We sell motion parts to people who build small CNC routers and engravers. They keep asking for a stepper that carries its own driver and position feedback, so that they can stop wiring a separate drive box and stop losing steps unnoticed. I want a closed-loop stepper motor with a NEMA 23 flange: 38.1 mm pilot, four 5 mm holes on a 47.14 mm square, and an 8 mm shaft with a flat, standing out 21 mm. Builders put M4 screws in from the motor side, so the heads and a driver must get past the body. We'd make 30,000 a year.

It needs 2 N m holding torque, 1.3 N m running at low speed, 200 full steps a turn and a top speed of 1,500 rpm, from 24 to 36 V DC at about 3 A. The shaft takes 75 N sideways at 20 mm from the flange, and 15 N along. Keep it within 125 mm behind the flange and 70 mm square, plugs included, and under 1.4 kg. It lives in a dry workshop at up to 40 °C, IP20. The controller sends step, direction and enable at 5 to 24 V and wants an alarm back. Wiring must come off without opening the unit, and the step setting has to be reachable from outside. Swapped supply wires mustn't kill it. Someone who takes the cover off mustn't upset the position calibration.

We're a motor maker with our own toolroom. Two limits: our presses drop one part per stroke, and our moulds and dies have no side slides.

# The design

## What the shaft, the plate and the supply ask

Lengths count from the flange face, positive to the rear.

- **Side load.** 75 N acts 20 mm ahead of the flange. The bearing centres lie at 3.5 and 69.5 mm, a span of 66. The rear bearing carries 75 × 23.5 / 66 = 27 N and the front one 102 N.
- **Torque.** 2 N m goes from the stator through the front bell to the machine.
- **Speed.** 200 steps need 50 rotor teeth. At 1,500 rpm the current alternates at 50 × 25 = 1,250 Hz.
- **Power.** 24 V × 3 A = 72 W. Running at 1.3 N m and 400 rpm takes 54 W at the shaft.
- **Handling.** Someone will lean on the shaft, so I also check 300 N at its tip.

## Where the driver goes, and how long the motor gets

| Choice | Option | At the brief's limits | Result |
|---|---|---|---|
| Driver | On the motor's side | 57 + about 25 = 82 mm, over 70 | out |
| | Behind the motor | 109.5 mm behind the flange with plugs | chosen |
| Rotor | One magnet stage, 25 mm | half the torque, about 1 N m | out |
| | Two stages, 50 mm | about 2 N m | chosen |
| | Three stages, 75 mm | 134.5 mm behind the flange, over 125 | out |
| | One magnet between two 23 mm cups | 639 mm² of magnet feeds 2,529 mm² of gap, twice that of an 11.5 mm cup | out |
| Feedback | Optical disc | dust comes in through the vents | out |
| | Magnet in the shaft end, angle chip on the driver board | no extra bearing or disc | chosen |

The motor section is 76 mm long: an 11 mm front bell, a 54 mm stack and an 11 mm rear bell. A 3 mm spacer and a 22 mm cover follow.

## Teeth, magnets and copper

Eight poles stand 45° apart, which is 6.25 tooth pitches, so neighbouring poles are a quarter pitch out of step. That gives the 1.8° step. The rotor has four cups of 23 sheets and two neodymium rings, 30 × 2 mm, with like poles facing. The inner cups stand half a pitch from the outer ones. A quarter turn is 12.5 pitches, so one sheet serves all four cups.

Each coil has 20 turns of 0.7 mm wire. Four in series are about 11.2 m long, or 0.51 ohm. Loss at 4.2 A rms is 2 × 4.2² × 0.51 = 18 W cold. The torque of 2 N m is an estimate still to be tested.

## Holding a 0.075 mm air gap

The rotor is 34.85 mm across in a 35 mm bore. Loose dowels between bells and stack would add their own play, so each bell has a turned register of 34.99 mm that enters the honed bore. Register and bearing seat are cut in one chucking.

At the limits, register play takes (35.016 − 34.982) / 2 = 0.017 mm, the register's trueness to its seat 0.0125 and the rotor's 0.005. That is 0.035 mm before play in the bearings and their seats, bending and magnetic pull. This is the tightest chain in the motor, and all four fits need gauging.

## Shaft, bearings and clamp

- **Shaft:** stainless 303. Bending at the front bearing is 75 × 23.5 / 50.3 = 35 MPa. With 300 N at the tip it is 146 MPa, under 303's 190 MPa yield. Turning makes the 35 MPa a fatigue load: even tripled at the collar's sharp corner it is 105, against about 240. Torsion stays under 25 MPa, even if the flatted section counts as a 7.5 mm round.
- **Bearings:** a 628 in front and a 608 behind. 102 N is a few percent of a dynamic rating above 3 kN.
- **End play:** a wave washer pushes the rotor forward with 60 N, four times the 15 N end load.
- **Clamp:** four M3 × 67 tie screws lie 29.8 mm from the axis. Holding torque asks for 2,000 / 29.8 = 67 N of friction. At 0.15 that is about 450 N of clamp, or 112 N a screw.

## Keeping motor heat off the board

The spacer between rear bell and cover is glass-filled nylon, which conducts about 300 times less than the aluminium on both sides. The four cover screws still bridge it. MOSFETs and shunts give their heat to a rail in the cover through a silicone pad. 2.25 mm of pad at 3 W/m K over the rail's 164 mm² is at best 4.6 K/W. Thirty slots vent the cover, and a thermistor turns the current down on a hot board. A second one, in a 2.4 mm cap, hangs under the board on thin nickel leads. It passes through the spacer and dips 1.1 mm into a pit cast in the rear bell, bedded in heat-conducting paste.

The spacer also carries the board and the angle chip. It has its own spigot, clocking pins and two screws, so it stays put when the cover comes off.

## Pieces, at 30,000 a year

The volume pays for dies and moulds. Without slides, every casting and moulding opens along the motor's axis. One part per stroke means that stator and rotor sheets each have their own die. At 200 sheets a motor that is 6 million strokes a year; press time must be confirmed.

| Piece | Material | Process | What it asks of the shape |
|---|---|---|---|
| Front and rear bell | aluminium A380 | die-cast, turned, painted | draft; 0.4 mm stock on turned faces |
| Stator sheets, 107 + 1 end sheet | electrical steel M400-50A | progressive die, bore honed | interlocking pegs |
| Rotor sheets, 88 + 4 end sheets | electrical steel M400-50A | progressive die, outside ground | pegs, clocking holes |
| Two insulators | PA6 | moulded | even 0.85 mm slot liners |
| Eight coils | copper | needle-wound in place | 1.8 mm slot opening |
| Coil board, driver board | FR4 | etched; driver placed and reflowed | slots in the coil board for the wire ends |
| Shaft | stainless steel 303 | turned, knurled, milled, ground | one collar |
| Rear sleeve | brass C360 | turned | plain ring |
| Spacer | PA6-GF30 | moulded | all features along the axis |
| Thermal pad | silicone | die-cut | flat |
| Cover | aluminium A380 | die-cast, painted | plug windows open to the rear |
| Label | PET | die-cut | flat |

Bought: bearings, ring magnets (unmagnetised), encoder magnet, wave washer, screws, pin strip and socket, motor thermistor, switch, headers and plugs.

## Current paths and plugs

No cable leaves the unit. The coil board joins the coils into two phases. A 2 × 4 pin strip passes through rear bell and spacer into a socket under the driver board, and two 3 A contacts share each lead's 4.2 A. At standstill one phase can hold 5.9 A, or 2.95 A a contact if shared evenly; their heating must be worked out, or stronger contacts chosen. Power enters a two-pole plug, and the signals use an eight-pole one; both come off to the rear, the power plug once its two flange screws are undone. A MOSFET in the supply path blocks swapped wires. Signals pass optocouplers. A five-way switch shows through a window in the cover's bevel.

## Build and service

1. Push the insulators into the honed stack, wind the coils, stake and solder the coil board, varnish.
2. Press the cups on the shaft with the rings bonded between them, grind the outside, add sleeve and bearings.
3. Lay the washer in the rear bell. Add stator, rotor and front bell, then tighten the tie screws.
4. Magnetise the closed motor, then glue in the encoder magnet. Until it is magnetised, the rotor attracts no swarf and isn't pulled to the bore.
5. Put paste in the rear bell's pit, then screw on spacer, board and cover. Calibrate and test.

For service, take off both plugs; four M3 screws then free the cover, and the board stays on its spacer.

## Against the brief

| Target | Verdict |
|---|---|
| NEMA 23 flange, 8 mm shaft | met: 38.1 mm pilot, 5 mm holes on 47.14 mm, flatted shaft 21 mm out |
| M4 screws from behind | met; a 7 mm head has 0.8 mm or more to the body, and a driver no thicker passes too |
| 200 steps | met |
| 2 N m holding, 1.3 N m running | to be tested; in free air at 40 °C only about 0.8 N m lasts at standstill and less when turning, and more needs the machine's plate as a heat sink |
| 1,500 rpm | to be tested; expect a third of the running torque at most, and less at 24 V, where a third takes 68 of the 72 W |
| 24 to 36 V, about 3 A | missed at 24 V and 400 rpm: 54 W at the shaft and 18 W in the copper use all 72 W, before iron and driver losses. The data sheet rates the 1.3 N m at 24 V to 200 rpm only, where 27 W at the shaft and 25 W in copper at 120 °C leave 20 W for those losses; to be tested, and the buyer must be asked whether 200 rpm is enough |
| 75 N across, 15 N along | shaft strength and preload met; air gap under load to be tested |
| 125 mm long, 70 mm square | met: 109.5 mm, and 60.4 mm across the plugs |
| 1.4 kg | met by estimate, 1.2 kg |
| IP20 | met with plugs in; the largest opening is 13 × 5.4 mm, too narrow for the 12 mm test finger |
| 40 °C | to be tested |
| 5 to 24 V signals, alarm | to be tested |
| Detachable wiring, outside switch | met: both plugs come off outside the cover, and the switch has a 13 × 5.4 mm window |
| Swapped supply wires | to be tested |
| Calibration with the cover off | to be tested; nothing that locates magnet or chip is undone |

Weak spots:

- **Air gap.** With every fit at its limit, warm and side-loaded, I estimate that almost the whole gap is used. Before dies are cut, the sum must be finished with magnetic pull; if the rotor can touch, the fits must tighten or the gap widen.
- **Heat at standstill.** The motor's sides are 0.017 m². At 10 W/m² K, 18 W would raise them by about 105 K, so constant full current needs the machine's plate as a heat sink. Closed-loop control normally runs at less. The PA6 insulators need a heat-ageing test. In a 40 °C workshop the sides would reach 145 °C and burn a hand, and the driver's thermistor sits behind the heat barrier. So the second thermistor sits in the rear bell, and the driver turns the current down to hold the bell at 60 °C. That costs lasting torque: in free air, 20 K carry off 3.4 W, which is 1.7 A in warm copper or about 0.8 N m at standstill. When the motor turns, losses in the iron take part of the 3.4 W, so less lasts; how much is to be tested. How much warmer the sides get than the bell is to be tested; if they can burn, the 60 °C must come down. Full holding current makes 21 W in copper at 60 °C, so the plate must draw off over 17 W within those 20 K; the manual must give its size, still to be worked out.
- **Braking.** There is no brake resistor. Above 39 V the bridges short the windings, so hard stops heat the motor.
- **Stopping.** There is no holding brake, and enable is no safety function. An emergency stop must cut the supply. That can drop a router's Z axis onto a hand, so the manual demands a brake or counterweight on the machine for any axis that sinks by itself. A warm motor whose current is turned down can also let such an axis sink under power. The driver gives the alarm when the shaft falls behind its steps, and the manual demands that the brake close on that alarm too.

design.py (build123d, millimetres) builds the pieces and their assembly, and ends with product, the parts list, where each made piece names the folder of its shop programs. Its other words: bodies: what moves as one, the first standing still; joins: how the copies of a body hold; joints: a tree, each at 0 in the pose drawn; flexible: thin and springy; cables: drawn only; order: each copy with the way it comes from, and how far; show: about six seconds of the product at work; stands: false if it is held, hung or bolted down; mounted: what a wall, door or bench holds; set: formed after fitting; in_place: wound, tied or threaded where it sits; yearly: how many are made in a year; spec: the ratings, loads, sizes and flows of such a product; drives: what moves each axis; tools: tool points with their payload; tolerances: datums, sizes and fits that matter, by piece. Part 1 of 2:

FILE: design.py
"""Integrated closed-loop stepper motor, NEMA 23, 76 mm motor with a 25 mm driver.

Every piece is drawn as seen from the rear: Z along the axis toward the rear, Y up, X to the right."""
import functools
import math

from build123d import *


# Outline
MOTOR_AF = 56.4
DRIVER_AF = 57
RELIEF_AT = 18.5  # walls of the corner reliefs, from the axis
RELIEF_R = 6
EDGE_R = 2.5
SCREW_X, SCREW_Y = 25.3, 15.7
BELL_L = 11
STACK_L = 54
SPACER_L = 3
COVER_L = 22
STACK_Z = BELL_L
REAR_Z = STACK_Z + STACK_L
SPACER_Z = REAR_Z + BELL_L
COVER_Z = SPACER_Z + SPACER_L
AXIS_HEIGHT = DRIVER_AF / 2
TIE_PLACES = [(sx * SCREW_X, sy * SCREW_Y) for sx in (1, -1) for sy in (1, -1)]
COVER_PLACES = [(SCREW_X, SCREW_Y), (-SCREW_Y, SCREW_X), (-SCREW_X, -SCREW_Y), (SCREW_Y, -SCREW_X)]
TAPPED_PLACES = sorted({*TIE_PLACES, *COVER_PLACES})
M3, M3_CLEAR = 3, 3.4

# Flange: NEMA 23
MOUNT_SQUARE, MOUNT_D = 47.14, 5
PILOT_D, PILOT_UNDER, PILOT_H, PILOT_CHAMFER = 38.1, 0.05, 1.6, 0.5
EAR_T, EAR_R = 5, 3
RING_D, RING_DEEP = 47, 0.4  # relief round the pilot
MOUTH_D, LIP_D, LIP_LAND = 25.5, 22, 0.4
HEAD_POCKET_D, HEAD_POCKET_OPEN, HEAD_POCKET_DEEP = 6.6, 5, 2.8  # the heads stay 0.4 under the flange face
TIE_L = 67  # ends 1.6 short of a cover screw in the same hole

# Inside of the bells
STOCK = 0.4  # left on the castings for turning
DRAFT_OUT, DRAFT_IN = 1.5, 3
SHUT_OFF = 3  # lean of the edges at which the halves of a die or mould shut on each other
BELL_ROOM_AF, BELL_ROOM_R = 52.6, 2  # the cast wall stands clear of the insulators' corners and the coil board
FLOOR_R, POCKET_R = 0.8, 0.5
FRONT_FLOOR_Z, REAR_FLOOR_Z = 3.5, 9
FRONT_POCKET_Z, REAR_POCKET_Z = 2, 8
HUB_D, HUB_MOUTH_D = 35.8, 31.6
REGISTER_D, REGISTER_IN, REGISTER_CLEAR = 34.99, 1, 0.3
REGISTER_TRUE = 0.025  # the zone of its axis about the bearing seat's
POCKETS, POCKET_ARC = 6, 40
LEAD_IN = 0.3
FRONT_BEARING_D, FRONT_INNER_D, FRONT_BEARING_W, FRONT_BEARING_Z = 24, 11.4, 8, -0.5  # 628-2Z
REAR_BEARING_D, REAR_INNER_D, REAR_BEARING_W = 22, 12.5, 7  # 608-2Z; its outer ring slides in the H6 seat
WAVE_OD, WAVE_ID, WAVE_T, WAVE_HIGH, WAVE_FREE = 21.8, 17, 0.3, 1.6, 2.8
REAR_BORE_D = 17.5
DOWEL_HOLE_D, DOWEL_HOLE_DEEP = 3.2, 2.5  # reamed into the two tie holes that no cover screw takes
DOWEL_PLACES = [place for place in TIE_PLACES if place not in COVER_PLACES]
SPACER_SCREW_D, SPACER_SCREW_L, SPACER_TAP_DEEP, SPACER_TAP_DRILL, SPACER_DRILL_DEEP = 2.5, 6, 6, 2.05, 7.5
SPACER_SCREW_PLACES = [(side * 15.2, side * 24.8) for side in (1, -1)]

# Stator
SHEET = 0.5
STATOR_SHEETS = round(STACK_L / SHEET)
INTERLOCK_D, INTERLOCK_H, INTERLOCK_GRIP = 2, 0.25, 0.02  # half-sheared pegs, which the die presses into the next sheet
STATOR_INTERLOCKS = [(y, x) for x, y in TIE_PLACES]
POLES, POLE_TEETH = 8, 6
BORE_D = 35
POLE_W, POLE_FLARE = 6.5, 0.8  # the flare widens the neck through which the outer teeth feed the pole
SHOE_X, YOKE_X = 19, 25.4  # back of the pole shoe and inside of the yoke, from the axis
SLOT_OPEN = 1.8
TOOTH_GAP_D, TOOTH_DEEP = 1.3, 0.75
LINER_PLAY, LINER_T, LINER_DRAFT = 0.02, 0.85, 0.5
LINER_L = STACK_L / 2 - 0.1  # the two halves meet in the middle of the stack; varnish seals the seam
CAP_T, CAP_R, WALL_H, WALL_OVER = 1, 0.9, 6.4, 0.1  # the walls stand over the steel by WALL_OVER
RIB_X, RIB_Y = 22.8, 8.6  # the rib in each corner, between two coils
STUD_D, STUD_HOLE_D, STUD_HEAD_D, STUD_HEAD_H, STUD_CIRCLE = 1.4, 1.6, 2.4, 0.8, 51.8
WIRE_D, ENAMEL, WIRE_PITCH, WIRE_LIFT = 0.7, 0.03, 0.77, 0.38
TURNS, TURNS_A_LAYER, LEAD_LANE = 20, 4, 0.5
COIL_BOARD_AF, COIL_BOARD_BORE, COIL_BOARD_T = 50.8, 37.6, 1
COIL_BOARD_Z = REAR_Z + WALL_H
LEAD_HOLE_D, LEAD_OUT = 1, 0.6
PHASE_AT, PHASE_PITCH, PHASE_PIN = (-1.6, -22.5), 2.54, 0.64
PHASE_LEADS, PHASE_ROWS = 4, 2  # two 3 A contacts share each lead's 4.2 A
PHASE_WINDOW = (12, 5.9)
PHASE_BAR_H, PHASE_SOCKET_H, PHASE_ENTRY = 2.5, 8.5, 6

# Rotor
TEETH = 50
AIR_GAP = 0.075
ROTOR_D = BORE_D - 2 * AIR_GAP
ROTOR_TRUE = 0.01  # the zone of its axis about the journals'
CUP_SHEETS = 23
CUP_L = CUP_SHEETS * SHEET
MAGNET_D, MAGNET_BORE, MAGNET_T = 30, 9.3, 2  # the bore just clears the knurl, which centres it
ROTOR_L = 4 * CUP_L + 2 * MAGNET_T
ROTOR_Z = STACK_Z + 1.5  # pushed back, the rotor flattens the wave washer before it meets the rear bell or the sensor
SEAT_D, SEAT_GRIP = 9, 0.04
JOURNAL_D, JOURNAL_OVER = 8.004, 0.5  # k5, and how far it runs past each bearing
HOLE_CIRCLE = 23
CLOCKING_D = 2.5  # two holes, 25 pitches apart: whichever way a cup drops on the pins of the press, its teeth stand alike
SLEEVE_D, SLEEVE_BORE, SLEEVE_EDGE = 11, 8.05, 0.2
COLLAR_D, COLLAR_Z = 11, FRONT_BEARING_Z + FRONT_BEARING_W  # the rotor stops on one face of the collar, the front bearing on the other
REAR_SLEEVE_L = 3.5
REAR_BEARING_Z = ROTOR_Z + ROTOR_L + REAR_SLEEVE_L
WAVE_Z = REAR_BEARING_Z + REAR_BEARING_W
FRONT_BOSS_Z = FRONT_BEARING_Z + FRONT_BEARING_W + 0.5  # ends of the bearing seats, each in its own bell
REAR_BOSS_Z, REAR_LIP_Z = REAR_BEARING_Z - REAR_Z - 0.5, WAVE_Z + WAVE_HIGH - REAR_Z
ENCODER_D, ENCODER_T, ENCODER_SEAT_D, ENCODER_SUNK = 6, 2.5, 6.05, 1.5
SHAFT_END_Z = 80  # leaves 2 between magnet and sensor
FRONT_JOURNAL_Z, REAR_JOURNAL_Z = FRONT_BEARING_Z - JOURNAL_OVER, WAVE_Z + JOURNAL_OVER

# Shaft end
SHAFT_D, SHAFT_OUT, SHAFT_CHAMFER = 8, 21, 0.4
FLAT_L, FLAT_DEEP, FLAT_TURN = 15, 0.5, 60

# Spacer
TAB_X, TAB_W, TAB_L, TAB_T = -8.9, 8.2, 2.7, 2.2
NICK_AT, NICK_W, NICK_DEEP = 7.6, 3.6, 0.5
SPACER_ROOM_AF, SPACER_PLATE_T, SPACER_BOSS_D = 53, 1.5, 7.8
SPIGOT_PLAY, SPIGOT_IN, SPIGOT_BORE = 0.2, 1, 14.4
SPACER_LIP_H, SPACER_LIP_T, SPACER_LIP_L, SPACER_LIP_PLAY = 1.2, 1.2, 8, 0.2
DOWEL_PLAY, DOWEL_W, DOWEL_LAND, DOWEL_L = 0.1, 2.2, 0.8, 2  # diamond pins: their lands clock the spacer, and each floats 0.15 to and from the axis
DOWEL_D = DOWEL_HOLE_D - DOWEL_PLAY  # across the lands
SPACER_SEAT_D, SPACER_SEAT_Z, SPACER_HOLE_D = 5, 1.4, 2.9
POST_X, POST_Y, POST_D, POST_H, POST_RIB_T = 17.5, 13.8, 4.6, 5.8, 1  # a screw at each end of both headers
BOARD_PILOT_D, BOARD_PILOT_DEEP = 1.8, 5.6
PEG_X, PEG_Y, PEG_D, PEG_DRAFT = 17.9, -8, 2.45, 0.5
PEG_H = PHASE_ENTRY + 2  # the pegs lead the board before its socket meets the pins
SCREW_POSTS = [(sx * POST_X, sy * POST_Y) for sx in (1, -1) for sy in (1, -1)]
PEG_POSTS = [(PEG_X, PEG_Y), (-PEG_X, PEG_Y)]

# Driver board
BOARD_AF, BOARD_T, BOARD_HOLE_D = 50.8, 1.6, 2.5
BOARD_Z = COVER_Z + POST_H
BOARD_TOP_Z = BOARD_Z + BOARD_T
BOARD_SCREW_D, BOARD_SCREW_L = 2.2, 6.5
THERMISTOR_AT, THERMISTOR_D, THERMISTOR_L, THERMISTOR_SUNK = (0, 14), 2.4, 3.5, 1.1  # its tip lies in a pit in the rear bell
THERMISTOR_PIT_D, THERMISTOR_PIT_DEEP, THERMISTOR_PASS_D = 3, 1.5, 3.6
THERMISTOR_PITCH, THERMISTOR_SLEEVE_D, THERMISTOR_LEAD_D, THERMISTOR_HOLE_D = 1.27, 0.7, 0.3, 0.5
TONGUE_W, TONGUE_Y = 15, 26.2  # carries the switch's outer lands
FET_Y, FET_PITCH, FET_H = -8, 4, 0.8
SHUNT_X, SHUNT_Y, SHUNT_L, SHUNT_H = 2 * FET_PITCH, -1.3, 6.4, 0.7
CAN_D, CAN_PLAY = 8.5, 0.8  # the largest 8 mm capacitor, and its room beside a plug
PAD_L, PAD_W, PAD_T, PAD_R, PAD_SQUEEZE = 32, 4, 3, 0.5, 0.75

# Plugs and switch
HEADER_X, HEADER_IN, HEADER_OUT = 23.4, 3.7, 3.5  # pin row from the axis; body to each side of it
HEADER_WALL, HEADER_DEEP, PIN_W, PIN_TAIL, PIN_HOLE_D = 0.8, 6.5, 0.8, 3.2, 1.2  # square pins
SIGNAL_POLES, SIGNAL_PITCH, SIGNAL_L, SIGNAL_H = 8, 2.5, 21.9, 9.9
SIGNAL_PLUG_L, SIGNAL_PLUG_H, SIGNAL_PLUG_IN, SIGNAL_PLUG_OUT = 20.6, 11.7, 4.6, 6.9
CONTACT_GRIP = 0.1  # the contact springs, drawn into the pins that they hold
LEVER_X, LEVER_W, LEVER_T, LEVER_SUNK, LEVER_OUT = 0.9, 3.6, 2.1, 2, 1.5
POWER_PITCH, POWER_L, POWER_H = 3.5, 17.3, 9
POWER_PLUG_L, POWER_PLUG_H, POWER_PLUG_IN, POWER_PLUG_OUT = 7.6, 7.6, 4.3, 6.7
LUG_X, LUG_Y, LUG_W, LUG_H, LUG_FLOOR = 0.8, 6.5, 5.6, 6.1, 2.5
LUG_SCREW_D, LUG_SCREW_L, LUG_HEAD_D, LUG_HEAD_H = 2, 6, 3.2, 2
DIP_Y, DIP_POLES, DIP_PITCH, DIP_L, DIP_W, DIP_H = 21.3, 5, 2.54, 14.26, 6.7, 2.9  # low type with J leads
DIP_ROWS = 6.73
DIP_SETTING = (1, -1, -1, 1, -1)

# Cover
COVER_DRAFT, COVER_WALL = 1, 2
BEVEL_L, BACK_AF, BACK_R, BEVEL_BLEND, SHOULDER_BLEND = 9, 39, 4.5, 1.5, 2
COVER_ROOM_AF, COVER_ROOM_DRAFT = 52.2, 1.5
COVER_SEAT_Z, COVER_SEAT_D, COVER_BOSS_D, COVER_SCREW_L = 12.4, 6, 8.6, 20
WINDOW_X, WINDOW_Z, WINDOW_PLAY, GROOVE_PLAY = 18.6, 7.6, 0.4, 0.5
RECESS_W, RECESS_Y, RECESS_Z, RECESS_WALL = 15.6, 18.6, 12.1, 1.3  # reaches 0.9 past the bevel to uncover a standard switch
DIP_WINDOW = (13, 2 * (DIP_Y - RECESS_Y))  # centred on the switch, with room for a pen behind each slider
NOTCH_W, NOTCH_L = 8.8, 5
VENTS, VENT_PITCH, VENT_W, VENT_DRAFT = 15, 2.4, 1.3, 2
VENT_OUT, VENT_SHORT, VENT_END_IN = 17.8, 16.6, 12.2
VENT_TOP_IN, VENT_BOTTOM_IN = 9.3, 10.7
FIELD_DEEP, FIELD_R, FIELD_RIM = 0.5, 3, 0.2  # each row of slots lies in a sunk field
RAIL_W = 3.4

LABEL_W, LABEL_L, LABEL_T, LABEL_R, LABEL_Z = 33, 46, 0.1, 1.5, 15

BOTTOM = (Align.CENTER, Align.CENTER, Align.MIN)
TOP = (Align.CENTER, Align.CENTER, Align.MAX)


def lean(height, degrees):
    return height * math.tan(math.radians(degrees))


def row(count, pitch):
    return [(k - (count - 1) / 2) * pitch for k in range(count)]


def turned(point, degrees):
    c, s = math.cos(math.radians(degrees)), math.sin(math.radians(degrees))
    return point[0] * c - point[1] * s, point[0] * s + point[1] * c


def outline(across, z=0):
    """The square section with its four corner reliefs, which clear the mounting screws."""
    grown = (across - MOTOR_AF) / 2
    with BuildSketch(Plane.XY.offset(z)) as section:
        Rectangle(across, across)
        with GridLocations(2 * (RELIEF_AT + grown) + across, 2 * (RELIEF_AT + grown) + across, 2, 2):
            RectangleRounded(across, across, RELIEF_R - grown, mode=Mode.SUBTRACT)
        fillet([v for v in section.vertices() if max(abs(v.X), abs(v.Y)) > across / 2 - 0.01], EDGE_R + grown)
    return section.sketch


def octagon(across, radius=0, z=0):
    with BuildSketch(Plane.XY.offset(z)) as section:
        RegularPolygon(across / 2, 8, major_radius=False, rotation=22.5)
        if radius:
            fillet(section.vertices(), radius)
    return section.sketch


def half_section(*points):
    """A section to revolve about Z, from (diameter, z) corners."""
    with BuildSketch(Plane.XZ) as section:
        Polygon(*[(d / 2, z) for d, z in points], align=None)
    return section.sketch


def hub_pockets(z, seat_d):
    """Cored pockets between the bearing boss and the register ring; ribs stay between them."""
    inner, outer = seat_d / 2 + 1.6, HUB_MOUTH_D / 2 - 0.4
    with BuildSketch(Plane.XY.offset(z)) as pockets:
        for k in range(POCKETS):
            SlotArc(Edge.make_circle((inner + outer) / 2, start_angle=0, end_angle=POCKET_ARC), outer - inner, rotation=k * 360 / POCKETS)
    return pockets.sketch


def edges_at(part, z):
    return part.edges().filter_by(lambda edge: all(abs((edge @ t).Z - z) < 0.001 for t in (0, 0.5, 1)))


# ---------------------------------------------------------------- end bells
@functools.cache
def front_bell_casting():
    hub_z, boss_z = BELL_L + REGISTER_IN + STOCK, FRONT_BOSS_Z
    seat_d, web_z = FRONT_BEARING_D - 2 * STOCK, FRONT_BEARING_Z + STOCK
    with BuildPart() as bell:
        with BuildSketch(Plane.XY.offset(EAR_T)):
            RectangleRounded(MOTOR_AF, MOTOR_AF, EAR_R)
        extrude(amount=-(EAR_T + STOCK), taper=DRAFT_OUT)
        extrude(outline(MOTOR_AF, EAR_T), amount=BELL_L + STOCK - EAR_T, taper=DRAFT_OUT)
        extrude(octagon(BELL_ROOM_AF, BELL_ROOM_R, BELL_L + STOCK), amount=FRONT_FLOOR_Z - BELL_L - STOCK, taper=DRAFT_IN, mode=Mode.SUBTRACT)
        revolve(half_section((0, -STOCK), (RING_D + 0.2, -STOCK), (RING_D - 0.2, RING_DEEP), (0, RING_DEEP)), Axis.Z, mode=Mode.SUBTRACT)
        revolve(half_section((0, -PILOT_H), (PILOT_D + 2 * STOCK, -PILOT_H), (PILOT_D + 3 * STOCK, RING_DEEP), (0, RING_DEEP)), Axis.Z)
        revolve(half_section((0, FRONT_FLOOR_Z), (HUB_D + 2 * lean(hub_z - FRONT_FLOOR_Z, DRAFT_IN), FRONT_FLOOR_Z), (HUB_D, hub_z), (0, hub_z)), Axis.Z)
        revolve(half_section((0, web_z), (seat_d - 2 * lean(boss_z - web_z, 2), web_z), (seat_d, boss_z), (HUB_MOUTH_D - 0.4, boss_z), (HUB_MOUTH_D, hub_z), (0, hub_z)), Axis.Z, mode=Mode.SUBTRACT)
        extrude(hub_pockets(boss_z, FRONT_BEARING_D - 0.6), amount=FRONT_POCKET_Z - boss_z, dir=(0, 0, 1), taper=2, mode=Mode.SUBTRACT)
        fillet(edges_at(bell, FRONT_FLOOR_Z), FLOOR_R)
        fillet(edges_at(bell, FRONT_POCKET_Z), POCKET_R)
        with GridLocations(MOUNT_SQUARE, MOUNT_SQUARE, 2, 2), Locations((0, 0, EAR_T)):
            Cone(MOUNT_D / 2 + lean(EAR_T + STOCK, DRAFT_OUT), MOUNT_D / 2, EAR_T + STOCK, align=TOP, mode=Mode.SUBTRACT)
        with BuildSketch(Plane.XY.offset(-STOCK)):
            for x, y in TIE_PLACES:
                with Locations((x, y)):
                    Circle(HEAD_POCKET_D / 2)
                with Locations((x + math.copysign(HEAD_POCKET_D / 2, x), y)):
                    Rectangle(HEAD_POCKET_D, HEAD_POCKET_OPEN)
        extrude(amount=HEAD_POCKET_DEEP + STOCK, taper=DRAFT_IN, mode=Mode.SUBTRACT)
    return bell.part


def make_front_bell():
    register_z, boss_z = BELL_L + REGISTER_IN, FRONT_BOSS_Z
    with BuildPart() as bell:
        add(front_bell_casting())
        # flange face and pilot
        revolve(half_section((PILOT_D - 2 * PILOT_CHAMFER, -PILOT_H), (PILOT_D, PILOT_CHAMFER - PILOT_H), (PILOT_D, RING_DEEP), (RING_D - 2, RING_DEEP), (RING_D - 2, 0),
                             (2 * MOTOR_AF, 0), (2 * MOTOR_AF, -PILOT_H)), Axis.Z, mode=Mode.SUBTRACT)
        # stack face and register
        revolve(half_section((HUB_MOUTH_D - 1, register_z), (REGISTER_D - 2 * LEAD_IN, register_z), (REGISTER_D, register_z - LEAD_IN), (REGISTER_D, BELL_L - REGISTER_CLEAR),
                             (HUB_D + 4, BELL_L - REGISTER_CLEAR), (HUB_D + 4, BELL_L), (2 * MOTOR_AF, BELL_L), (2 * MOTOR_AF, register_z + 1), (HUB_MOUTH_D - 1, register_z + 1)), Axis.Z, mode=Mode.SUBTRACT)
        # bearing seat, lip and mouth
        revolve(half_section((0, -PILOT_H), (MOUTH_D, -PILOT_H), (LIP_D, FRONT_BEARING_Z - LIP_LAND), (LIP_D, FRONT_BEARING_Z), (FRONT_BEARING_D, FRONT_BEARING_Z),
                             (FRONT_BEARING_D, boss_z - LEAD_IN), (FRONT_BEARING_D + 2 * LEAD_IN, boss_z), (0, boss_z)), Axis.Z, mode=Mode.SUBTRACT)
        with Locations(*TIE_PLACES):
            Cylinder(M3_CLEAR / 2, BELL_L, align=BOTTOM, mode=Mode.SUBTRACT)
    return bell.part


@functools.cache
def rear_bell_casting():
    hub_z, boss_z = -REGISTER_IN - STOCK, REAR_BOSS_Z
    seat_d, web_z = REAR_BEARING_D - 2 * STOCK, REAR_LIP_Z - STOCK
    with BuildPart() as bell:
        extrude(outline(MOTOR_AF, -STOCK), amount=BELL_L + STOCK, taper=1)
        extrude(octagon(BELL_ROOM_AF, BELL_ROOM_R, -STOCK), amount=REAR_FLOOR_Z + STOCK, taper=DRAFT_IN, mode=Mode.SUBTRACT)
        revolve(half_section((0, hub_z), (HUB_D, hub_z), (HUB_D + 2 * lean(REAR_FLOOR_Z - hub_z, DRAFT_IN), REAR_FLOOR_Z), (0, REAR_FLOOR_Z)), Axis.Z)
        revolve(half_section((0, hub_z), (HUB_MOUTH_D, hub_z), (HUB_MOUTH_D - 0.4, boss_z), (seat_d, boss_z), (seat_d - 2 * lean(web_z - boss_z, 2), web_z), (0, web_z)), Axis.Z, mode=Mode.SUBTRACT)
        extrude(hub_pockets(boss_z, REAR_BEARING_D + 0.4), amount=REAR_POCKET_Z - boss_z, dir=(0, 0, 1), taper=2, mode=Mode.SUBTRACT)
        fillet(edges_at(bell, REAR_FLOOR_Z), FLOOR_R)
        fillet(edges_at(bell, REAR_POCKET_Z), POCKET_R)
        with BuildSketch(Plane.XY.offset(REAR_FLOOR_Z - FLOOR_R)):
            with Locations(PHASE_AT):
                RectangleRounded(*PHASE_WINDOW, 1)
        extrude(amount=BELL_L - REAR_FLOOR_Z + FLOOR_R, taper=DRAFT_IN, mode=Mode.SUBTRACT)
        with Locations((*THERMISTOR_AT, BELL_L)):
            Cone(THERMISTOR_PIT_D / 2, THERMISTOR_PIT_D / 2 + lean(THERMISTOR_PIT_DEEP, DRAFT_OUT), THERMISTOR_PIT_DEEP, align=TOP, mode=Mode.SUBTRACT)
    return bell.part


def make_rear_bell():
    boss_z, lip_z = REAR_BOSS_Z, REAR_LIP_Z
    with BuildPart() as bell:
        add(rear_bell_casting())
        # stack face and register
        revolve(half_section((HUB_MOUTH_D - 1, -REGISTER_IN), (REGISTER_D - 2 * LEAD_IN, -REGISTER_IN), (REGISTER_D, LEAD_IN - REGISTER_IN), (REGISTER_D, REGISTER_CLEAR),
                             (HUB_D + 4, REGISTER_CLEAR), (HUB_D + 4, 0), (2 * MOTOR_AF, 0), (2 * MOTOR_AF, -REGISTER_IN - 1), (HUB_MOUTH_D - 1, -REGISTER_IN - 1)), Axis.Z, mode=Mode.SUBTRACT)
        # bearing seat, and the bore that centres the spacer
        revolve(half_section((0, boss_z), (REAR_BEARING_D + 2 * LEAD_IN, boss_z), (REAR_BEARING_D, boss_z + LEAD_IN), (REAR_BEARING_D, lip_z),
                             (REAR_BORE_D, lip_z), (REAR_BORE_D, BELL_L), (0, BELL_L)), Axis.Z, mode=Mode.SUBTRACT)
        with Locations(*TAPPED_PLACES):
            Cylinder(M3 / 2, BELL_L, align=BOTTOM, mode=Mode.SUBTRACT)
        with Locations((0, 0, BELL_L)):
            with Locations(*DOWEL_PLACES):
                Cylinder(DOWEL_HOLE_D / 2, DOWEL_HOLE_DEEP, align=TOP, mode=Mode.SUBTRACT)
            with Locations(*SPACER_SCREW_PLACES):
                Cylinder(SPACER_SCREW_D / 2, SPACER_TAP_DEEP, align=TOP, mode=Mode.SUBTRACT)
                Cylinder(SPACER_TAP_DRILL / 2, SPACER_DRILL_DEEP, align=TOP, mode=Mode.SUBTRACT)
    return bell.part


# ---------------------------------------------------------------- stator
HALF_SLOT = 180 / POLES
POLE_ANGLES = [k * 360 / POLES for k in range(POLES)]
STATOR_GAP_ANGLES = [pole + gap for pole in POLE_ANGLES for gap in row(POLE_TEETH - 1, 360 / TEETH)]
STATOR_GAP_R = BORE_D / 2 + TOOTH_DEEP - TOOTH_GAP_D / 2


def opening_y(x):
    """Where the edge of the slot opening lies at x along a pole."""
    return lean(x, HALF_SLOT) - SLOT_OPEN / 2 / math.cos(math.radians(HALF_SLOT))


def slot_side(inset):
    """Half of the slot beside the pole on +X, from the shoe's tip to the corner of the yoke."""
    shoe, yoke, side = SHOE_X + inset, YOKE_X - inset, POLE_W / 2 + inset
    flare = POLE_FLARE - inset * (2 - math.sqrt(2))
    return [(shoe, opening_y(shoe)), (shoe, side + flare), (shoe + flare, side), (yoke, side), (yoke, lean(yoke, HALF_SLOT))]


def whole_slot(half):
    """The half, and its mirror image beside the next pole."""
    return half + [turned((x, -y), 2 * HALF_SLOT) for x, y in half[-2::-1]]


def slot_corners():
    throat = BORE_D / 2 - 2
    return whole_slot([(throat, opening_y(throat)), *slot_side(0)])


def interlocked(blank, places):
    """A sheet with a peg on its upper face and a pit under it at each place."""
    with BuildPart() as sheet:
        extrude(blank, amount=SHEET)
        with Locations(*places):
            Cylinder(INTERLOCK_D / 2, INTERLOCK_H, align=BOTTOM, mode=Mode.SUBTRACT)
        with Locations((0, 0, SHEET)), Locations(*places):
            Cylinder((INTERLOCK_D + INTERLOCK_GRIP) / 2, INTERLOCK_H, align=BOTTOM)
    return sheet.part


def pierced(blank, places):
    """The sheet that ends a pack: its holes take the last pegs."""
    with BuildPart() as sheet:
        extrude(blank, amount=SHEET)
        with Locations(*places):
            Cylinder(INTERLOCK_D / 2, SHEET, align=BOTTOM, mode=Mode.SUBTRACT)
    return sheet.part


def stator_blank():
    with BuildSketch() as blank:
        add(outline(MOTOR_AF))
        Circle(BORE_D / 2, mode=Mode.SUBTRACT)
        with PolarLocations(0, POLES):
            Polygon(*slot_corners()[::-1], align=None, mode=Mode.SUBTRACT)
        with Locations(*[turned((STATOR_GAP_R, 0), a) for a in STATOR_GAP_ANGLES]):
            Circle(TOOTH_GAP_D / 2, mode=Mode.SUBTRACT)
        with Locations(*TIE_PLACES):
            Circle(M3_CLEAR / 2, mode=Mode.SUBTRACT)
    return blank.sketch


def make_stator_lamination():
    return interlocked(stator_blank(), STATOR_INTERLOCKS)


def make_stator_end_lamination():
    return pierced(stator_blank(), STATOR_INTERLOCKS)


LINER_LEAN = lean(LINER_L, LINER_DRAFT)
LIP_Y = opening_y(SHOE_X - WALL_OVER)  # lips and coil flanges leave the slot opening clear for the needle
STUD_PLACES = [turned((STUD_CIRCLE / 2, 0), side + corner) for side in (90, 270) for corner in (HALF_SLOT, -HALF_SLOT)]


def rib_side(yoke, grown=0):
    return [(yoke, RIB_Y - grown), (RIB_X - grown, RIB_Y - grown), (RIB_X - grown, lean(RIB_X - grown, HALF_SLOT))]


def liner_side(depth):
    """Half of a liner's outside. Its lip covers the pole shoe at the stack's end, where the wire turns, and tapers toward the middle of the stack."""
    (shoe, _), *corners = slot_side(LINER_PLAY + lean(depth, LINER_DRAFT))
    return [(shoe, LIP_Y - lean(depth, SHUT_OFF)), *corners]


def liner_section(depth):
    """The open ring that lines one slot. Its wall is even, and it narrows with its depth in the stack."""
    inset = lean(depth, LINER_DRAFT)
    outside = whole_slot(liner_side(depth))
    (shoe, _), *inside, (yoke, _) = slot_side(LINER_PLAY + LINER_T + inset)
    corners = outside + whole_slot([(shoe, outside[0][1]), *inside, *rib_side(yoke, inset)])[::-1]
    return Face(Wire.make_polygon([(x, y, -depth) for x, y in corners]))


@functools.cache
def make_insulator():
    """Lies on the stack's end at z = 0, with its liners in the slots below."""
    wall = LINER_PLAY + LINER_T
    shoe, yoke, half_w = SHOE_X + wall, YOKE_X - wall, POLE_W / 2 + wall
    with BuildPart() as liner:
        loft([liner_section(0), liner_section(LINER_L)], ruled=True)
    with BuildPart() as bobbin:
        with BuildSketch(Plane.YZ.offset(shoe - LINER_T / 2)) as cap:
            Polygon((-half_w, 0), (half_w, 0), (half_w - 0.02, CAP_T), (0.02 - half_w, CAP_T), align=None)
            fillet(cap.vertices().group_by(Axis.Y)[-1], CAP_R)
        extrude(amount=yoke - shoe + LINER_T)
        with BuildSketch():
            with Locations((shoe, 0)):
                Rectangle(wall + WALL_OVER, 2 * LIP_Y, align=(Align.MAX, Align.CENTER))
        extrude(amount=WALL_H, taper=LINER_DRAFT)
    with BuildPart() as rib:
        with BuildSketch():
            middle = yoke + LINER_T / 2
            Polygon(*whole_slot(rib_side(middle))[::-1], (middle, lean(middle, HALF_SLOT)), align=None)
        extrude(amount=WALL_H, dir=(0, 0, 1), taper=LINER_DRAFT)
    with BuildPart() as insulator:
        extrude(octagon(2 * (YOKE_X + WALL_OVER)), amount=WALL_H, taper=LINER_DRAFT)
        extrude(octagon(2 * yoke), amount=WALL_H, taper=-LINER_DRAFT, mode=Mode.SUBTRACT)
        with PolarLocations(0, POLES):
            add(bobbin.part)
            add(rib.part)
            add(liner.part)
    return insulator.part


def rear_insulator_moulding():
    """With straight studs, which hold the plastic of their heads."""
    with BuildPart() as insulator:
        add(make_insulator())
        with Locations((0, 0, WALL_H)), Locations(*STUD_PLACES):
            Cylinder(STUD_D / 2, COIL_BOARD_T + STUD_HEAD_H * (STUD_HEAD_D / STUD_D) ** 2, align=BOTTOM)
        chamfer(insulator.edges().group_by(Axis.Z)[-1], LEAD_IN)
    return insulator.part


def make_rear_insulator():
    """Its four studs locate the coil board and are staked over it."""
    with BuildPart() as insulator:
        add(make_insulator())
        with Locations((0, 0, WALL_H)), Locations(*STUD_PLACES):
            Cylinder(STUD_D / 2, COIL_BOARD_T, align=BOTTOM)
        with Locations((0, 0, WALL_H + COIL_BOARD_T)), Locations(*STUD_PLACES):
            Cylinder(STUD_HEAD_D / 2, STUD_HEAD_H, align=BOTTOM)
    return insulator.part


def coil_corners():
    """The wire's way round the pole on +X, as corners with their bend radii. It moves on by half a pitch over each end of the stack,
    and climbs a layer where it turns back. The first lead has a lane of its own beside the yoke."""
    inset = LINER_PLAY + LINER_T + LINER_LEAN + WIRE_LIFT

    def corner(step, layer, side, rear, climb=0):
        swing = (step - 0.5) % (2 * TURNS_A_LAYER)
        lane = LEAD_LANE + min(swing, 2 * TURNS_A_LAYER - swing) if step else 0
        beyond = CAP_T + WIRE_LIFT + (layer + climb) * WIRE_PITCH
        return (Vector(YOKE_X - inset - lane * WIRE_PITCH, side * (POLE_W / 2 + inset + layer * WIRE_PITCH), STACK_L + beyond if rear else -beyond),
                CAP_R + WIRE_LIFT + layer * WIRE_PITCH)

    way = []
    for turn in range(TURNS):
        layer, following = max(turn - 1, 0) // TURNS_A_LAYER, turn // TURNS_A_LAYER
        way += [corner(turn, layer, 1, True), corner(turn, layer, 1, False), corner(turn + 0.5, layer, -1, False), corner(turn + 0.5, layer, -1, True, following - layer)]
    for end in (0, -1):
        way[end] = (Vector(way[end][0].X, way[end][0].Y, STACK_L + WALL_H + COIL_BOARD_T + LEAD_OUT), 0)
    return way


def coil_bends():
    """Start, end and radius of each square bend, with the headings before and after it. The straight runs keep their lane."""
    way, bends = coil_corners(), []
    for (before, _), (at, radius), (after, _) in zip(way, way[1:], way[2:]):
        inward, onward = [Vector(0, run.Y, run.Z).normalized() for run in (at - before, after - at)]
        bends.append((at - inward * radius + Vector((before - at).X / 2, 0, 0), at + onward * radius + Vector((after - at).X / 2, 0, 0), radius, inward, onward))
    return bends


def lead_places(pole_angle):
    """Where the start and the end of a coil lie in the coil board."""
    way = coil_corners()
    return [turned((round(way[end][0].X, 1), round(way[end][0].Y, 1)), pole_angle) for end in (0, -1)]


def make_coil():
    """Drawn over its enamel."""
    way = coil_corners()
    with BuildPart() as coil:
        with BuildLine() as wire:
            at = way[0][0]
            for start, end, radius, inward, onward in coil_bends():
                leg = math.sqrt(2 * radius ** 2 + (end - start).X ** 2 / 2) - radius
                first, second = start + inward * leg, end - onward * leg
                Line(at, start)
                TangentArc(start, (first + second) / 2, tangent=inward)
                TangentArc((first + second) / 2, end, tangent=second - first)
                at = end
            Line(at, way[-1][0])
        with BuildSketch(Plane(way[0][0], z_dir=way[1][0] - way[0][0])):
            Circle(WIRE_D / 2 + ENAMEL)
        sweep(path=wire.wire())
    return coil.part


PHASE_COLUMNS = [[(PHASE_AT[0] + x, PHASE_AT[1] - y) for y in row(PHASE_ROWS, PHASE_PITCH)] for x in row(PHASE_LEADS, PHASE_PITCH)]
PHASE_PLACES = [place for column in PHASE_COLUMNS for place in column]


def coil_board_outline():
    """Each wire end is drawn sideways into a slot of its own: the starts from the rim, the ends from the bore."""
    start, end = lead_places(0)
    with BuildSketch() as board:
        add(octagon(COIL_BOARD_AF, BELL_ROOM_R))
        Circle(COIL_BOARD_BORE / 2, mode=Mode.SUBTRACT)
        with PolarLocations(0, POLES):
            SlotCenterPoint((COIL_BOARD_AF / 2, start[1]), start, LEAD_HOLE_D, mode=Mode.SUBTRACT)
            SlotCenterPoint(Vector(end).normalized() * COIL_BOARD_BORE / 2, end, LEAD_HOLE_D, mode=Mode.SUBTRACT)
    return board.sketch


def make_coil_board():
    with BuildPart() as board:
        with BuildSketch():
            add(coil_board_outline())
            with Locations(*PHASE_PLACES):
                Circle(LEAD_HOLE_D / 2, mode=Mode.SUBTRACT)
            with Locations(*STUD_PLACES):
                Circle(STUD_HOLE_D / 2, mode=Mode.SUBTRACT)
        extrude(amount=COIL_BOARD_T)
    return board.part


def make_phase_pin():
    with BuildPart() as pin:
        with Locations((0, 0, -COIL_BOARD_T - LEAD_OUT)):
            Box(PHASE_PIN, PHASE_PIN, BOARD_Z - PHASE_SOCKET_H + PHASE_ENTRY - COIL_BOARD_Z + LEAD_OUT, align=BOTTOM)
        chamfer(pin.faces().sort_by(Axis.Z)[-1].edges(), 0.15)
    return pin.part


def make_phase_bar():
    with BuildPart() as bar:
        with BuildSketch():
            Rectangle(PHASE_LEADS * PHASE_PITCH, PHASE_ROWS * PHASE_PITCH)
            with GridLocations(PHASE_PITCH, PHASE_PITCH, PHASE_LEADS, PHASE_ROWS):
                Rectangle(PHASE_PIN, PHASE_PIN, mode=Mode.SUBTRACT)
        extrude(amount=PHASE_BAR_H)
    return bar.part


# ---------------------------------------------------------------- rotor
ROTOR_GAP_R = ROTOR_D / 2 - TOOTH_DEEP + TOOTH_GAP_D / 2
CUP_STARTS = [ROTOR_Z + k * CUP_L + (k + 1) // 2 * MAGNET_T for k in range(4)]
CUP_TURNS = [0, 90, 90, 0]  # a quarter turn is 12.5 pitches: north cups stand half a tooth from south cups
MAGNET_STARTS = [CUP_STARTS[0] + CUP_L, CUP_STARTS[2] + CUP_L]
CLOCKING_PLACES = [(HOLE_CIRCLE / 2, 0), (-HOLE_CIRCLE / 2, 0)]
ROTOR_INTERLOCKS = [turned((HOLE_CIRCLE / 2, 0), 45 + 90 * k) for k in range(4)]


def rotor_blank():
    with BuildSketch() as blank:
        Circle(ROTOR_D / 2)
        Circle((SEAT_D - SEAT_GRIP) / 2, mode=Mode.SUBTRACT)
        with PolarLocations(ROTOR_GAP_R, TEETH):
            Circle(TOOTH_GAP_D / 2, mode=Mode.SUBTRACT)
        with Locations(*CLOCKING_PLACES):
            Circle(CLOCKING_D / 2, mode=Mode.SUBTRACT)
    return blank.sketch


def make_rotor_lamination():
    return interlocked(rotor_blank(), ROTOR_INTERLOCKS)


def make_rotor_end_lamination():
    return pierced(rotor_blank(), ROTOR_INTERLOCKS)


def ring(outside, bore, length, edge):
    with BuildPart() as part:
        with BuildSketch():
            Circle(outside / 2)
            Circle(bore / 2, mode=Mode.SUBTRACT)
        extrude(amount=length)
        chamfer(part.edges().filter_by(GeomType.CIRCLE), edge)
    return part.part


def make_rotor_magnet():
    return ring(MAGNET_D, MAGNET_BORE, MAGNET_T, 0.2)


def make_rear_sleeve():
    return ring(SLEEVE_D, SLEEVE_BORE, REAR_SLEEVE_L, SLEEVE_EDGE)


def make_shaft():
    """The rotor seat is knurled."""
    tip, seat_end, c = -SHAFT_OUT, ROTOR_Z + ROTOR_L, SHAFT_CHAMFER
    with BuildPart() as shaft:
        revolve(half_section((0, tip), (SHAFT_D - 2 * c, tip), (SHAFT_D, tip + c), (SHAFT_D, FRONT_JOURNAL_Z), (JOURNAL_D, FRONT_JOURNAL_Z), (JOURNAL_D, COLLAR_Z),
                             (COLLAR_D, COLLAR_Z), (COLLAR_D, ROTOR_Z), (SEAT_D, ROTOR_Z), (SEAT_D, seat_end - LEAD_IN), (SEAT_D - 2 * LEAD_IN, seat_end),
                             (JOURNAL_D, seat_end), (JOURNAL_D, REAR_JOURNAL_Z), (SHAFT_D, REAR_JOURNAL_Z),
                             (SHAFT_D, SHAFT_END_Z - LEAD_IN), (SHAFT_D - 2 * LEAD_IN, SHAFT_END_Z), (0, SHAFT_END_Z)), Axis.Z)
        with Locations((0, 0, SHAFT_END_Z)):
            Cylinder(ENCODER_SEAT_D / 2, ENCODER_SUNK, align=TOP, mode=Mode.SUBTRACT)
        with Locations((0, SHAFT_D - FLAT_DEEP, tip)):
            Box(SHAFT_D, SHAFT_D, FLAT_L, align=BOTTOM, mode=Mode.SUBTRACT)
    return shaft.part


def make_encoder_magnet():
    """Magnetised across its diameter."""
    with BuildPart() as magnet:
        Cylinder(ENCODER_D / 2, ENCODER_T, align=BOTTOM)
        chamfer(magnet.edges().filter_by(GeomType.CIRCLE), 0.15)
    return magnet.part


def inner_ring(outside, width):
    return ring(outside, SHAFT_D, width, 0.15)


def outer_ring(outside, inner_d, width):
    """With its two shields, which lie below the ring's faces and are rolled into a groove at their rim."""
    rim, shield, sunk = outside - 3.2, inner_d + 0.4, 0.2
    face = [(shield, sunk), (rim - 2, sunk), (rim - 1.4, 2 * sunk), (rim, 2 * sunk), (rim, 0), (outside - 0.6, 0), (outside, 0.3)]
    with BuildPart() as part:
        revolve(half_section(*face, *[(d, width - z) for d, z in face[::-1]]), Axis.Z)
    return part.part


def make_wave_washer():
    def wave(d):
        high = (WAVE_HIGH - WAVE_T) / 2
        return Edge.make_spline([(*turned((d / 2, 0), a), high + high * math.cos(math.radians(3 * a))) for a in range(0, 360, 10)], periodic=True)

    with BuildPart() as washer:
        extrude(Face.make_surface_from_curves(wave(WAVE_ID), wave(WAVE_OD)), amount=WAVE_T, dir=(0, 0, 1))
    return washer.part


# ---------------------------------------------------------------- driver
def make_spacer():
    """The heat barrier: its spigot centres it in the rear bell, two diamond pins clock it, and two screws of its own keep it there with the cover off.
    It carries the board over the encoder magnet."""
    plate_z, spigot_d = SPACER_L - SPACER_PLATE_T, REAR_BORE_D - SPIGOT_PLAY
    lip_at = COVER_ROOM_AF / 2 - SPACER_LIP_PLAY - SPACER_LIP_T / 2
    land_y = math.sqrt(DOWEL_D ** 2 - DOWEL_LAND ** 2) / 2
    with BuildPart() as dowel:
        Cylinder(DOWEL_D / 2, DOWEL_L, align=TOP)
        chamfer(dowel.edges().sort_by(Axis.Z)[0], LEAD_IN)
        with BuildSketch():
            Polygon((DOWEL_W / 2, 0), (DOWEL_LAND / 2, land_y), (0, DOWEL_D), (-DOWEL_LAND / 2, land_y), (-DOWEL_W / 2, 0), align=None)
            mirror(about=Plane.XZ)
        extrude(amount=-DOWEL_L, mode=Mode.INTERSECT)
    with BuildPart() as spacer:
        extrude(outline(DRIVER_AF, SPACER_L), amount=-SPACER_L, taper=1)
        extrude(octagon(SPACER_ROOM_AF, BELL_ROOM_R), amount=plate_z, taper=1, mode=Mode.SUBTRACT)
        with Locations(*COVER_PLACES, *SPACER_SCREW_PLACES):
            Cone(SPACER_BOSS_D / 2, SPACER_BOSS_D / 2 + lean(plate_z, 1), plate_z, align=BOTTOM)
        extrude(outline(DRIVER_AF, SPACER_L), amount=-SPACER_L, taper=1, mode=Mode.INTERSECT)
        revolve(half_section((0, -SPIGOT_IN), (spigot_d - 2 * LEAD_IN, -SPIGOT_IN), (spigot_d, LEAD_IN - SPIGOT_IN), (spigot_d, plate_z), (0, plate_z)), Axis.Z)
        revolve(half_section((0, -SPIGOT_IN), (SPIGOT_BORE, -SPIGOT_IN), (SPIGOT_BORE - 0.2, SPACER_L), (0, SPACER_L)), Axis.Z, mode=Mode.SUBTRACT)
        with BuildSketch():
            with PolarLocations(DRIVER_AF / 2, 4), GridLocations(0, 2 * NICK_AT, 1, 2):
                Rectangle(6, NICK_W)
        extrude(amount=NICK_DEEP, taper=DRAFT_IN, mode=Mode.SUBTRACT)
        with BuildSketch(Plane.XY.offset(SPACER_L)):
            with Locations((TAB_X, (DRIVER_AF - TAB_T) / 2)):
                Rectangle(TAB_W, TAB_T)
        extrude(amount=TAB_L, taper=1)
        with BuildSketch(Plane.XY.offset(SPACER_L)):
            with PolarLocations(lip_at, 4, 45):
                Rectangle(SPACER_LIP_T, SPACER_LIP_L)
            for x, y in SCREW_POSTS:  # a rib ties each post to its lip
                reach = (lip_at * math.sqrt(2) - POST_X - POST_Y) / 2
                SlotCenterPoint((x, y), (x + math.copysign(reach, x), y + math.copysign(reach, y)), POST_RIB_T)
        extrude(amount=SPACER_LIP_H, taper=DRAFT_IN)
        with Locations((0, 0, SPACER_L)), Locations(*SCREW_POSTS, *PEG_POSTS):
            Cone(POST_D / 2 + lean(POST_H, 1), POST_D / 2, POST_H, align=BOTTOM)
        with Locations((0, 0, SPACER_L + POST_H)):
            with Locations(*SCREW_POSTS):
                Cylinder(BOARD_PILOT_D / 2, BOARD_PILOT_DEEP, align=TOP, mode=Mode.SUBTRACT)
            with Locations(*PEG_POSTS):
                Cone(PEG_D / 2, PEG_D / 2 - lean(PEG_H, PEG_DRAFT), PEG_H, align=BOTTOM)
        chamfer(spacer.edges().group_by(Axis.Z)[-1], 2 * LEAD_IN)
        with Locations(*[Location((x, y, 0), math.degrees(math.atan2(y, x))) for x, y in DOWEL_PLACES]):
            add(dowel.part)
        with Locations((0, 0, SPACER_L)), Locations(*SPACER_SCREW_PLACES):
            CounterBoreHole(SPACER_HOLE_D / 2, SPACER_SEAT_D / 2, SPACER_L - SPACER_SEAT_Z, SPACER_L)
        with Locations((0, 0, plate_z)), Locations(*PEG_POSTS):
            Cone(1.15, 1, POST_H, align=BOTTOM, mode=Mode.SUBTRACT)
        with BuildSketch():
            with Locations(*COVER_PLACES):
                Circle(M3_CLEAR / 2)
        extrude(amount=SPACER_L, mode=Mode.SUBTRACT)
        with BuildSketch(Plane.XY.offset(plate_z)):
            with Locations(PHASE_AT):
                RectangleRounded(*PHASE_WINDOW, 1)
        extrude(amount=SPACER_PLATE_T, taper=1, mode=Mode.SUBTRACT)
        with Locations((*THERMISTOR_AT, plate_z)):
            Cone(THERMISTOR_PASS_D / 2 + lean(SPACER_PLATE_T, 1), THERMISTOR_PASS_D / 2, SPACER_PLATE_T, align=BOTTOM, mode=Mode.SUBTRACT)
    return spacer.part


SIGNAL_PINS = row(SIGNAL_POLES, SIGNAL_PITCH)
POWER_PINS = row(2, POWER_PITCH)


def driver_board_outline():
    with BuildSketch() as board:
        add(octagon(BOARD_AF, BELL_ROOM_R))
        flat, step = BOARD_AF / 2, TONGUE_Y - BOARD_AF / 2
        Polygon((-TONGUE_W / 2 - step, flat), (TONGUE_W / 2 + step, flat), (TONGUE_W / 2, TONGUE_Y), (-TONGUE_W / 2, TONGUE_Y), align=None)
        fillet([v for v in board.vertices() if v.Y > 0 and abs(v.X) < TONGUE_W / 2 + 1.1 * step], 1)
    return board.sketch


def make_driver_board():
    with BuildPart() as board:
        with BuildSketch():
            add(driver_board_outline())
            with Locations(*SCREW_POSTS, *PEG_POSTS):
                Circle(BOARD_HOLE_D / 2, mode=Mode.SUBTRACT)
            with Locations(*[(HEADER_X, y) for y in POWER_PINS], *[(-HEADER_X, y) for y in SIGNAL_PINS]):
                Circle(PIN_HOLE_D / 2, mode=Mode.SUBTRACT)
            with Locations(*PHASE_PLACES):
                Circle(LEAD_HOLE_D / 2, mode=Mode.SUBTRACT)
            with Locations(THERMISTOR_AT), GridLocations(THERMISTOR_PITCH, 0, 2, 1):
                Circle(THERMISTOR_HOLE_D / 2, mode=Mode.SUBTRACT)
        extrude(amount=BOARD_T)
    return board.part


def make_phase_socket():
    """Hangs under the board, whose face is z = 0."""
    with BuildPart() as socket:
        Box(PHASE_LEADS * PHASE_PITCH, PHASE_ROWS * PHASE_PITCH, PHASE_SOCKET_H, align=TOP)
        with GridLocations(PHASE_PITCH, PHASE_PITCH, PHASE_LEADS, PHASE_ROWS):
            Box(0.6, 0.25, 3, align=BOTTOM)
            with Locations((0, 0, -PHASE_SOCKET_H)):
                Box(PHASE_PIN, PHASE_PIN, PHASE_ENTRY + 0.5, align=BOTTOM, mode=Mode.SUBTRACT)
        with BuildSketch(Plane.XY.offset(-PHASE_SOCKET_H)):
            with GridLocations(PHASE_PITCH, PHASE_PITCH, PHASE_LEADS, PHASE_ROWS):
                Rectangle(1.4, 1.4)
        extrude(amount=0.4, taper=45, mode=Mode.SUBTRACT)
    return socket.part


def make_motor_thermistor():
    """Hangs under the board, whose face is z = 0. The sleeves on its leads set how far it reaches."""
    reach = BOARD_Z - SPACER_Z + THERMISTOR_SUNK
    with BuildPart() as thermistor:
        with Locations((0, 0, -reach)):
            Cylinder(THERMISTOR_D / 2, THERMISTOR_L, align=BOTTOM)
        chamfer(thermistor.edges().sort_by(Axis.Z)[0], LEAD_IN)
        with GridLocations(THERMISTOR_PITCH, 0, 2, 1):
            Cylinder(THERMISTOR_SLEEVE_D / 2, reach - 1, align=TOP)
            Cylinder(THERMISTOR_LEAD_D / 2, BOARD_T + LEAD_OUT, align=BOTTOM)
    return thermistor.part


def shroud(length, play=0, z=0):
    """The mouth of a header, or with play a plug's nose; two corners are cut so that it goes in one way only."""
    with BuildSketch(Plane.XY.offset(z)) as mouth:
        with Locations(((HEADER_OUT - HEADER_IN) / 2, 0)):
            Rectangle(HEADER_IN + HEADER_OUT - 2 * (HEADER_WALL + play), length - 2 * play)
        chamfer(mouth.vertices().group_by(Axis.X)[-1], 1)
    return mouth.sketch


def header(length, height, mouth, pins):
    """An upright pluggable-terminal header on its board at z = 0; +X is the outer side."""
    with BuildPart() as part:
        with Locations(((HEADER_OUT - HEADER_IN) / 2, 0)):
            Box(HEADER_IN + HEADER_OUT, length, height, align=BOTTOM)
        extrude(shroud(mouth, z=height), amount=-HEADER_DEEP, mode=Mode.SUBTRACT)
        with Locations(*[(0, y, -PIN_TAIL) for y in pins]):
            Box(PIN_W, PIN_W, PIN_TAIL + height - 1.5, align=BOTTOM)
    return part.part


def plug_nose(mouth, pins, grip=0):
    with BuildPart() as nose:
        extrude(shroud(mouth, 0.1), amount=0.2 - HEADER_DEEP)
        with Locations(*[(0, y, -1) for y in pins]):
            Box(PIN_W, PIN_W - grip, HEADER_DEEP, align=TOP, mode=Mode.SUBTRACT)
    return nose.part


def make_signal_header():
    return header(SIGNAL_L, SIGNAL_H, SIGNAL_PLUG_L, SIGNAL_PINS)

def make_signal_plug():
    """Its shoulder lies on the header at z = 0."""
    with BuildPart() as plug:
        with BuildSketch(Plane.XZ):
            Polygon((-SIGNAL_PLUG_IN, 0), (SIGNAL_PLUG_OUT - 1.2, 0), (SIGNAL_PLUG_OUT - 1.2, 1), (SIGNAL_PLUG_OUT, 1),
                    (SIGNAL_PLUG_OUT, SIGNAL_PLUG_H), (-SIGNAL_PLUG_IN, SIGNAL_PLUG_H), align=None)
        extrude(amount=SIGNAL_PLUG_L / 2, both=True)
        add(plug_nose(SIGNAL_PLUG_L, SIGNAL_PINS, CONTACT_GRIP))
        with GridLocations(0, SIGNAL_PITCH, 1, SIGNAL_POLES):
            with Locations((-2.7, 0, SIGNAL_PLUG_H)):
                Cone(0.7, 1.1, 6, align=TOP, mode=Mode.SUBTRACT)  # wire entries
            with Locations((LEVER_X, 0, SIGNAL_PLUG_H)):
                Box(LEVER_W, LEVER_T, LEVER_SUNK, align=TOP, mode=Mode.SUBTRACT)
            with Locations((5.7, 0, SIGNAL_PLUG_H)):
                Cylinder(0.55, 3, align=TOP, mode=Mode.SUBTRACT)  # test points
            with Locations((SIGNAL_PLUG_OUT, 0, 3)):
                Box(2, 1.1, 1.1, mode=Mode.SUBTRACT)  # latch windows
            with Locations((-SIGNAL_PLUG_IN, 0, SIGNAL_PLUG_H - 3)):
                Box(0.5, 1.8, 2, mode=Mode.SUBTRACT)  # marking fields
            with Locations(Location((SIGNAL_PLUG_OUT, 0, SIGNAL_PLUG_H), (45, 0, 0))):
                Box(1, 0.9, 0.9, mode=Mode.SUBTRACT)  # notches in the rim
        with BuildSketch(Plane.XZ.offset(-SIGNAL_PLUG_L / 2)):  # the end plate's cheek beside the levers
            with Locations((LEVER_X, SIGNAL_PLUG_H)):
                Trapezoid(LEVER_W + 0.6, LEVER_OUT - 0.3, 70, align=(Align.CENTER, Align.MIN))
        extrude(amount=0.4)
        with GridLocations(0, SIGNAL_PITCH, 1, SIGNAL_POLES - 1), Locations((SIGNAL_PLUG_OUT, 0, SIGNAL_PLUG_H)):
            Box(0.5, 0.4, 7, align=TOP, mode=Mode.SUBTRACT)
    return plug.part


def make_signal_levers():
    with BuildPart() as lever:
        with BuildSketch(Plane.XZ):
            Polygon((-LEVER_W / 2, -LEVER_SUNK), (LEVER_W / 2, -LEVER_SUNK), (LEVER_W / 2, LEVER_OUT), (0.9, LEVER_OUT), (0.5, LEVER_OUT - 0.6), (0.1, LEVER_OUT),
                    (0.5 - LEVER_W / 2, LEVER_OUT), (-LEVER_W / 2, LEVER_OUT - 0.5), align=None)
        extrude(amount=LEVER_T / 2, both=True)
    with BuildPart() as levers:
        with Locations(*[(LEVER_X, y, SIGNAL_PLUG_H) for y in SIGNAL_PINS]):
            add(lever.part)
    return levers.part


def make_power_header():
    with BuildPart() as part:
        add(header(POWER_L, POWER_H, POWER_PLUG_L, POWER_PINS))
        with Locations((LUG_X, LUG_Y, POWER_H), (LUG_X, -LUG_Y, POWER_H)):
            Cylinder(LUG_SCREW_D / 2, 5, align=TOP, mode=Mode.SUBTRACT)
        with BuildSketch(Plane.YZ.offset(HEADER_OUT)):
            with Locations(*[(y, 0) for y in POWER_PINS]):
                Trapezoid(2, 2, 70, align=(Align.CENTER, Align.MIN))
        extrude(amount=-0.5, mode=Mode.SUBTRACT)
    return part.part


def make_power_plug():
    """Its shoulder lies on the header at z = 0."""
    with BuildPart() as plug:
        with Locations(((POWER_PLUG_OUT - POWER_PLUG_IN) / 2, 0)):
            Box(POWER_PLUG_IN + POWER_PLUG_OUT, POWER_PLUG_L, POWER_PLUG_H, align=BOTTOM)
        chamfer(plug.edges().filter_by(Axis.Y).group_by(Axis.Z)[-1], 0.5)
        with Locations((LUG_X, 0)):
            Box(LUG_W, POWER_L, LUG_H, align=BOTTOM)
        add(plug_nose(POWER_PLUG_L, POWER_PINS))
        with Locations((LUG_X, LUG_Y, LUG_H), (LUG_X, -LUG_Y, LUG_H)):
            CounterBoreHole(LUG_SCREW_D / 2 + 0.1, LUG_HEAD_D / 2 + 0.1, LUG_H - LUG_FLOOR, LUG_H)
        with GridLocations(0, POWER_PITCH, 1, 2):
            with Locations((3.3, 0, POWER_PLUG_H)):
                Box(4, 2.7, 5, align=TOP, mode=Mode.SUBTRACT)  # wire entries
            with Locations((POWER_PLUG_OUT, 0, POWER_PLUG_H - 1.6)):
                Box(1.2, 1.6, 0.8, mode=Mode.SUBTRACT)  # latch windows
            with Locations(Location((-POWER_PLUG_IN, 0, POWER_PLUG_H / 2), (0, 90, 0))):
                Cylinder(1.4, 3, mode=Mode.SUBTRACT)  # wells of the clamping screws
    return plug.part


def make_lug_screw():
    with BuildPart() as screw:
        Cylinder(LUG_HEAD_D / 2, LUG_HEAD_H, align=BOTTOM)
        Cylinder(LUG_SCREW_D / 2, LUG_SCREW_L, align=TOP)
        with Locations((0, 0, LUG_HEAD_H)):
            Box(LUG_HEAD_D, 0.5, 0.7, align=TOP, mode=Mode.SUBTRACT)
    return screw.part


def make_dip_switch():
    with BuildPart() as switch:
        Box(DIP_L, DIP_W, DIP_H, align=BOTTOM)
        with GridLocations(DIP_PITCH, 0, DIP_POLES, 1), Locations((0, 0, DIP_H)):
            Box(1.3, 3, 0.8, align=TOP, mode=Mode.SUBTRACT)
        with GridLocations(DIP_PITCH, DIP_ROWS, DIP_POLES, 2):
            Box(0.6, 0.8, DIP_H / 2, align=BOTTOM)  # J leads
    return switch.part


def make_dip_sliders():
    with BuildPart() as sliders:
        with Locations(*[(x, 0.8 * way, DIP_H - 0.8) for x, way in zip(row(DIP_POLES, DIP_PITCH), DIP_SETTING)]):
            Box(1.2, 1.2, 2, align=BOTTOM)
    return sliders.part


def cooled_strip(width, radius, z=0):
    """Covers the row of MOSFETs, with a finger over each shunt."""
    with BuildSketch(Plane.XY.offset(z)) as strip:
        with Locations((0, FET_Y)):
            Rectangle(PAD_L, width)
        with Locations((SHUNT_X, FET_Y), (-SHUNT_X, FET_Y)):
            Rectangle(width, SHUNT_Y + SHUNT_L / 2 - FET_Y, align=(Align.CENTER, Align.MIN))
        fillet(strip.vertices(), radius)
    return strip.sketch


def make_thermal_pad():
    with BuildPart() as pad:
        extrude(cooled_strip(PAD_W, PAD_R), amount=PAD_T)
    return pad.part


# ---------------------------------------------------------------- cover
PAD_Z = BOARD_TOP_Z + FET_H - PAD_SQUEEZE  # the pad is drawn free, into the MOSFETs and shunts that it presses on
WINDOWS = [(1, POWER_L + 2 * WINDOW_PLAY), (-1, SIGNAL_L + 2 * WINDOW_PLAY)]  # side, width


def bevel(back_af, back_r, back_z, blend):
    """All that lies inside the 45 degree bevel round the back."""
    with BuildPart() as part:
        with BuildSketch(Plane.XY.offset(-1)):
            RectangleRounded(back_af + 2 * (back_z + 1), back_af + 2 * (back_z + 1), back_r + back_z + 1)
        extrude(amount=back_z + 1, taper=45)
        fillet(edges_at(part, back_z), blend)
    return part.part
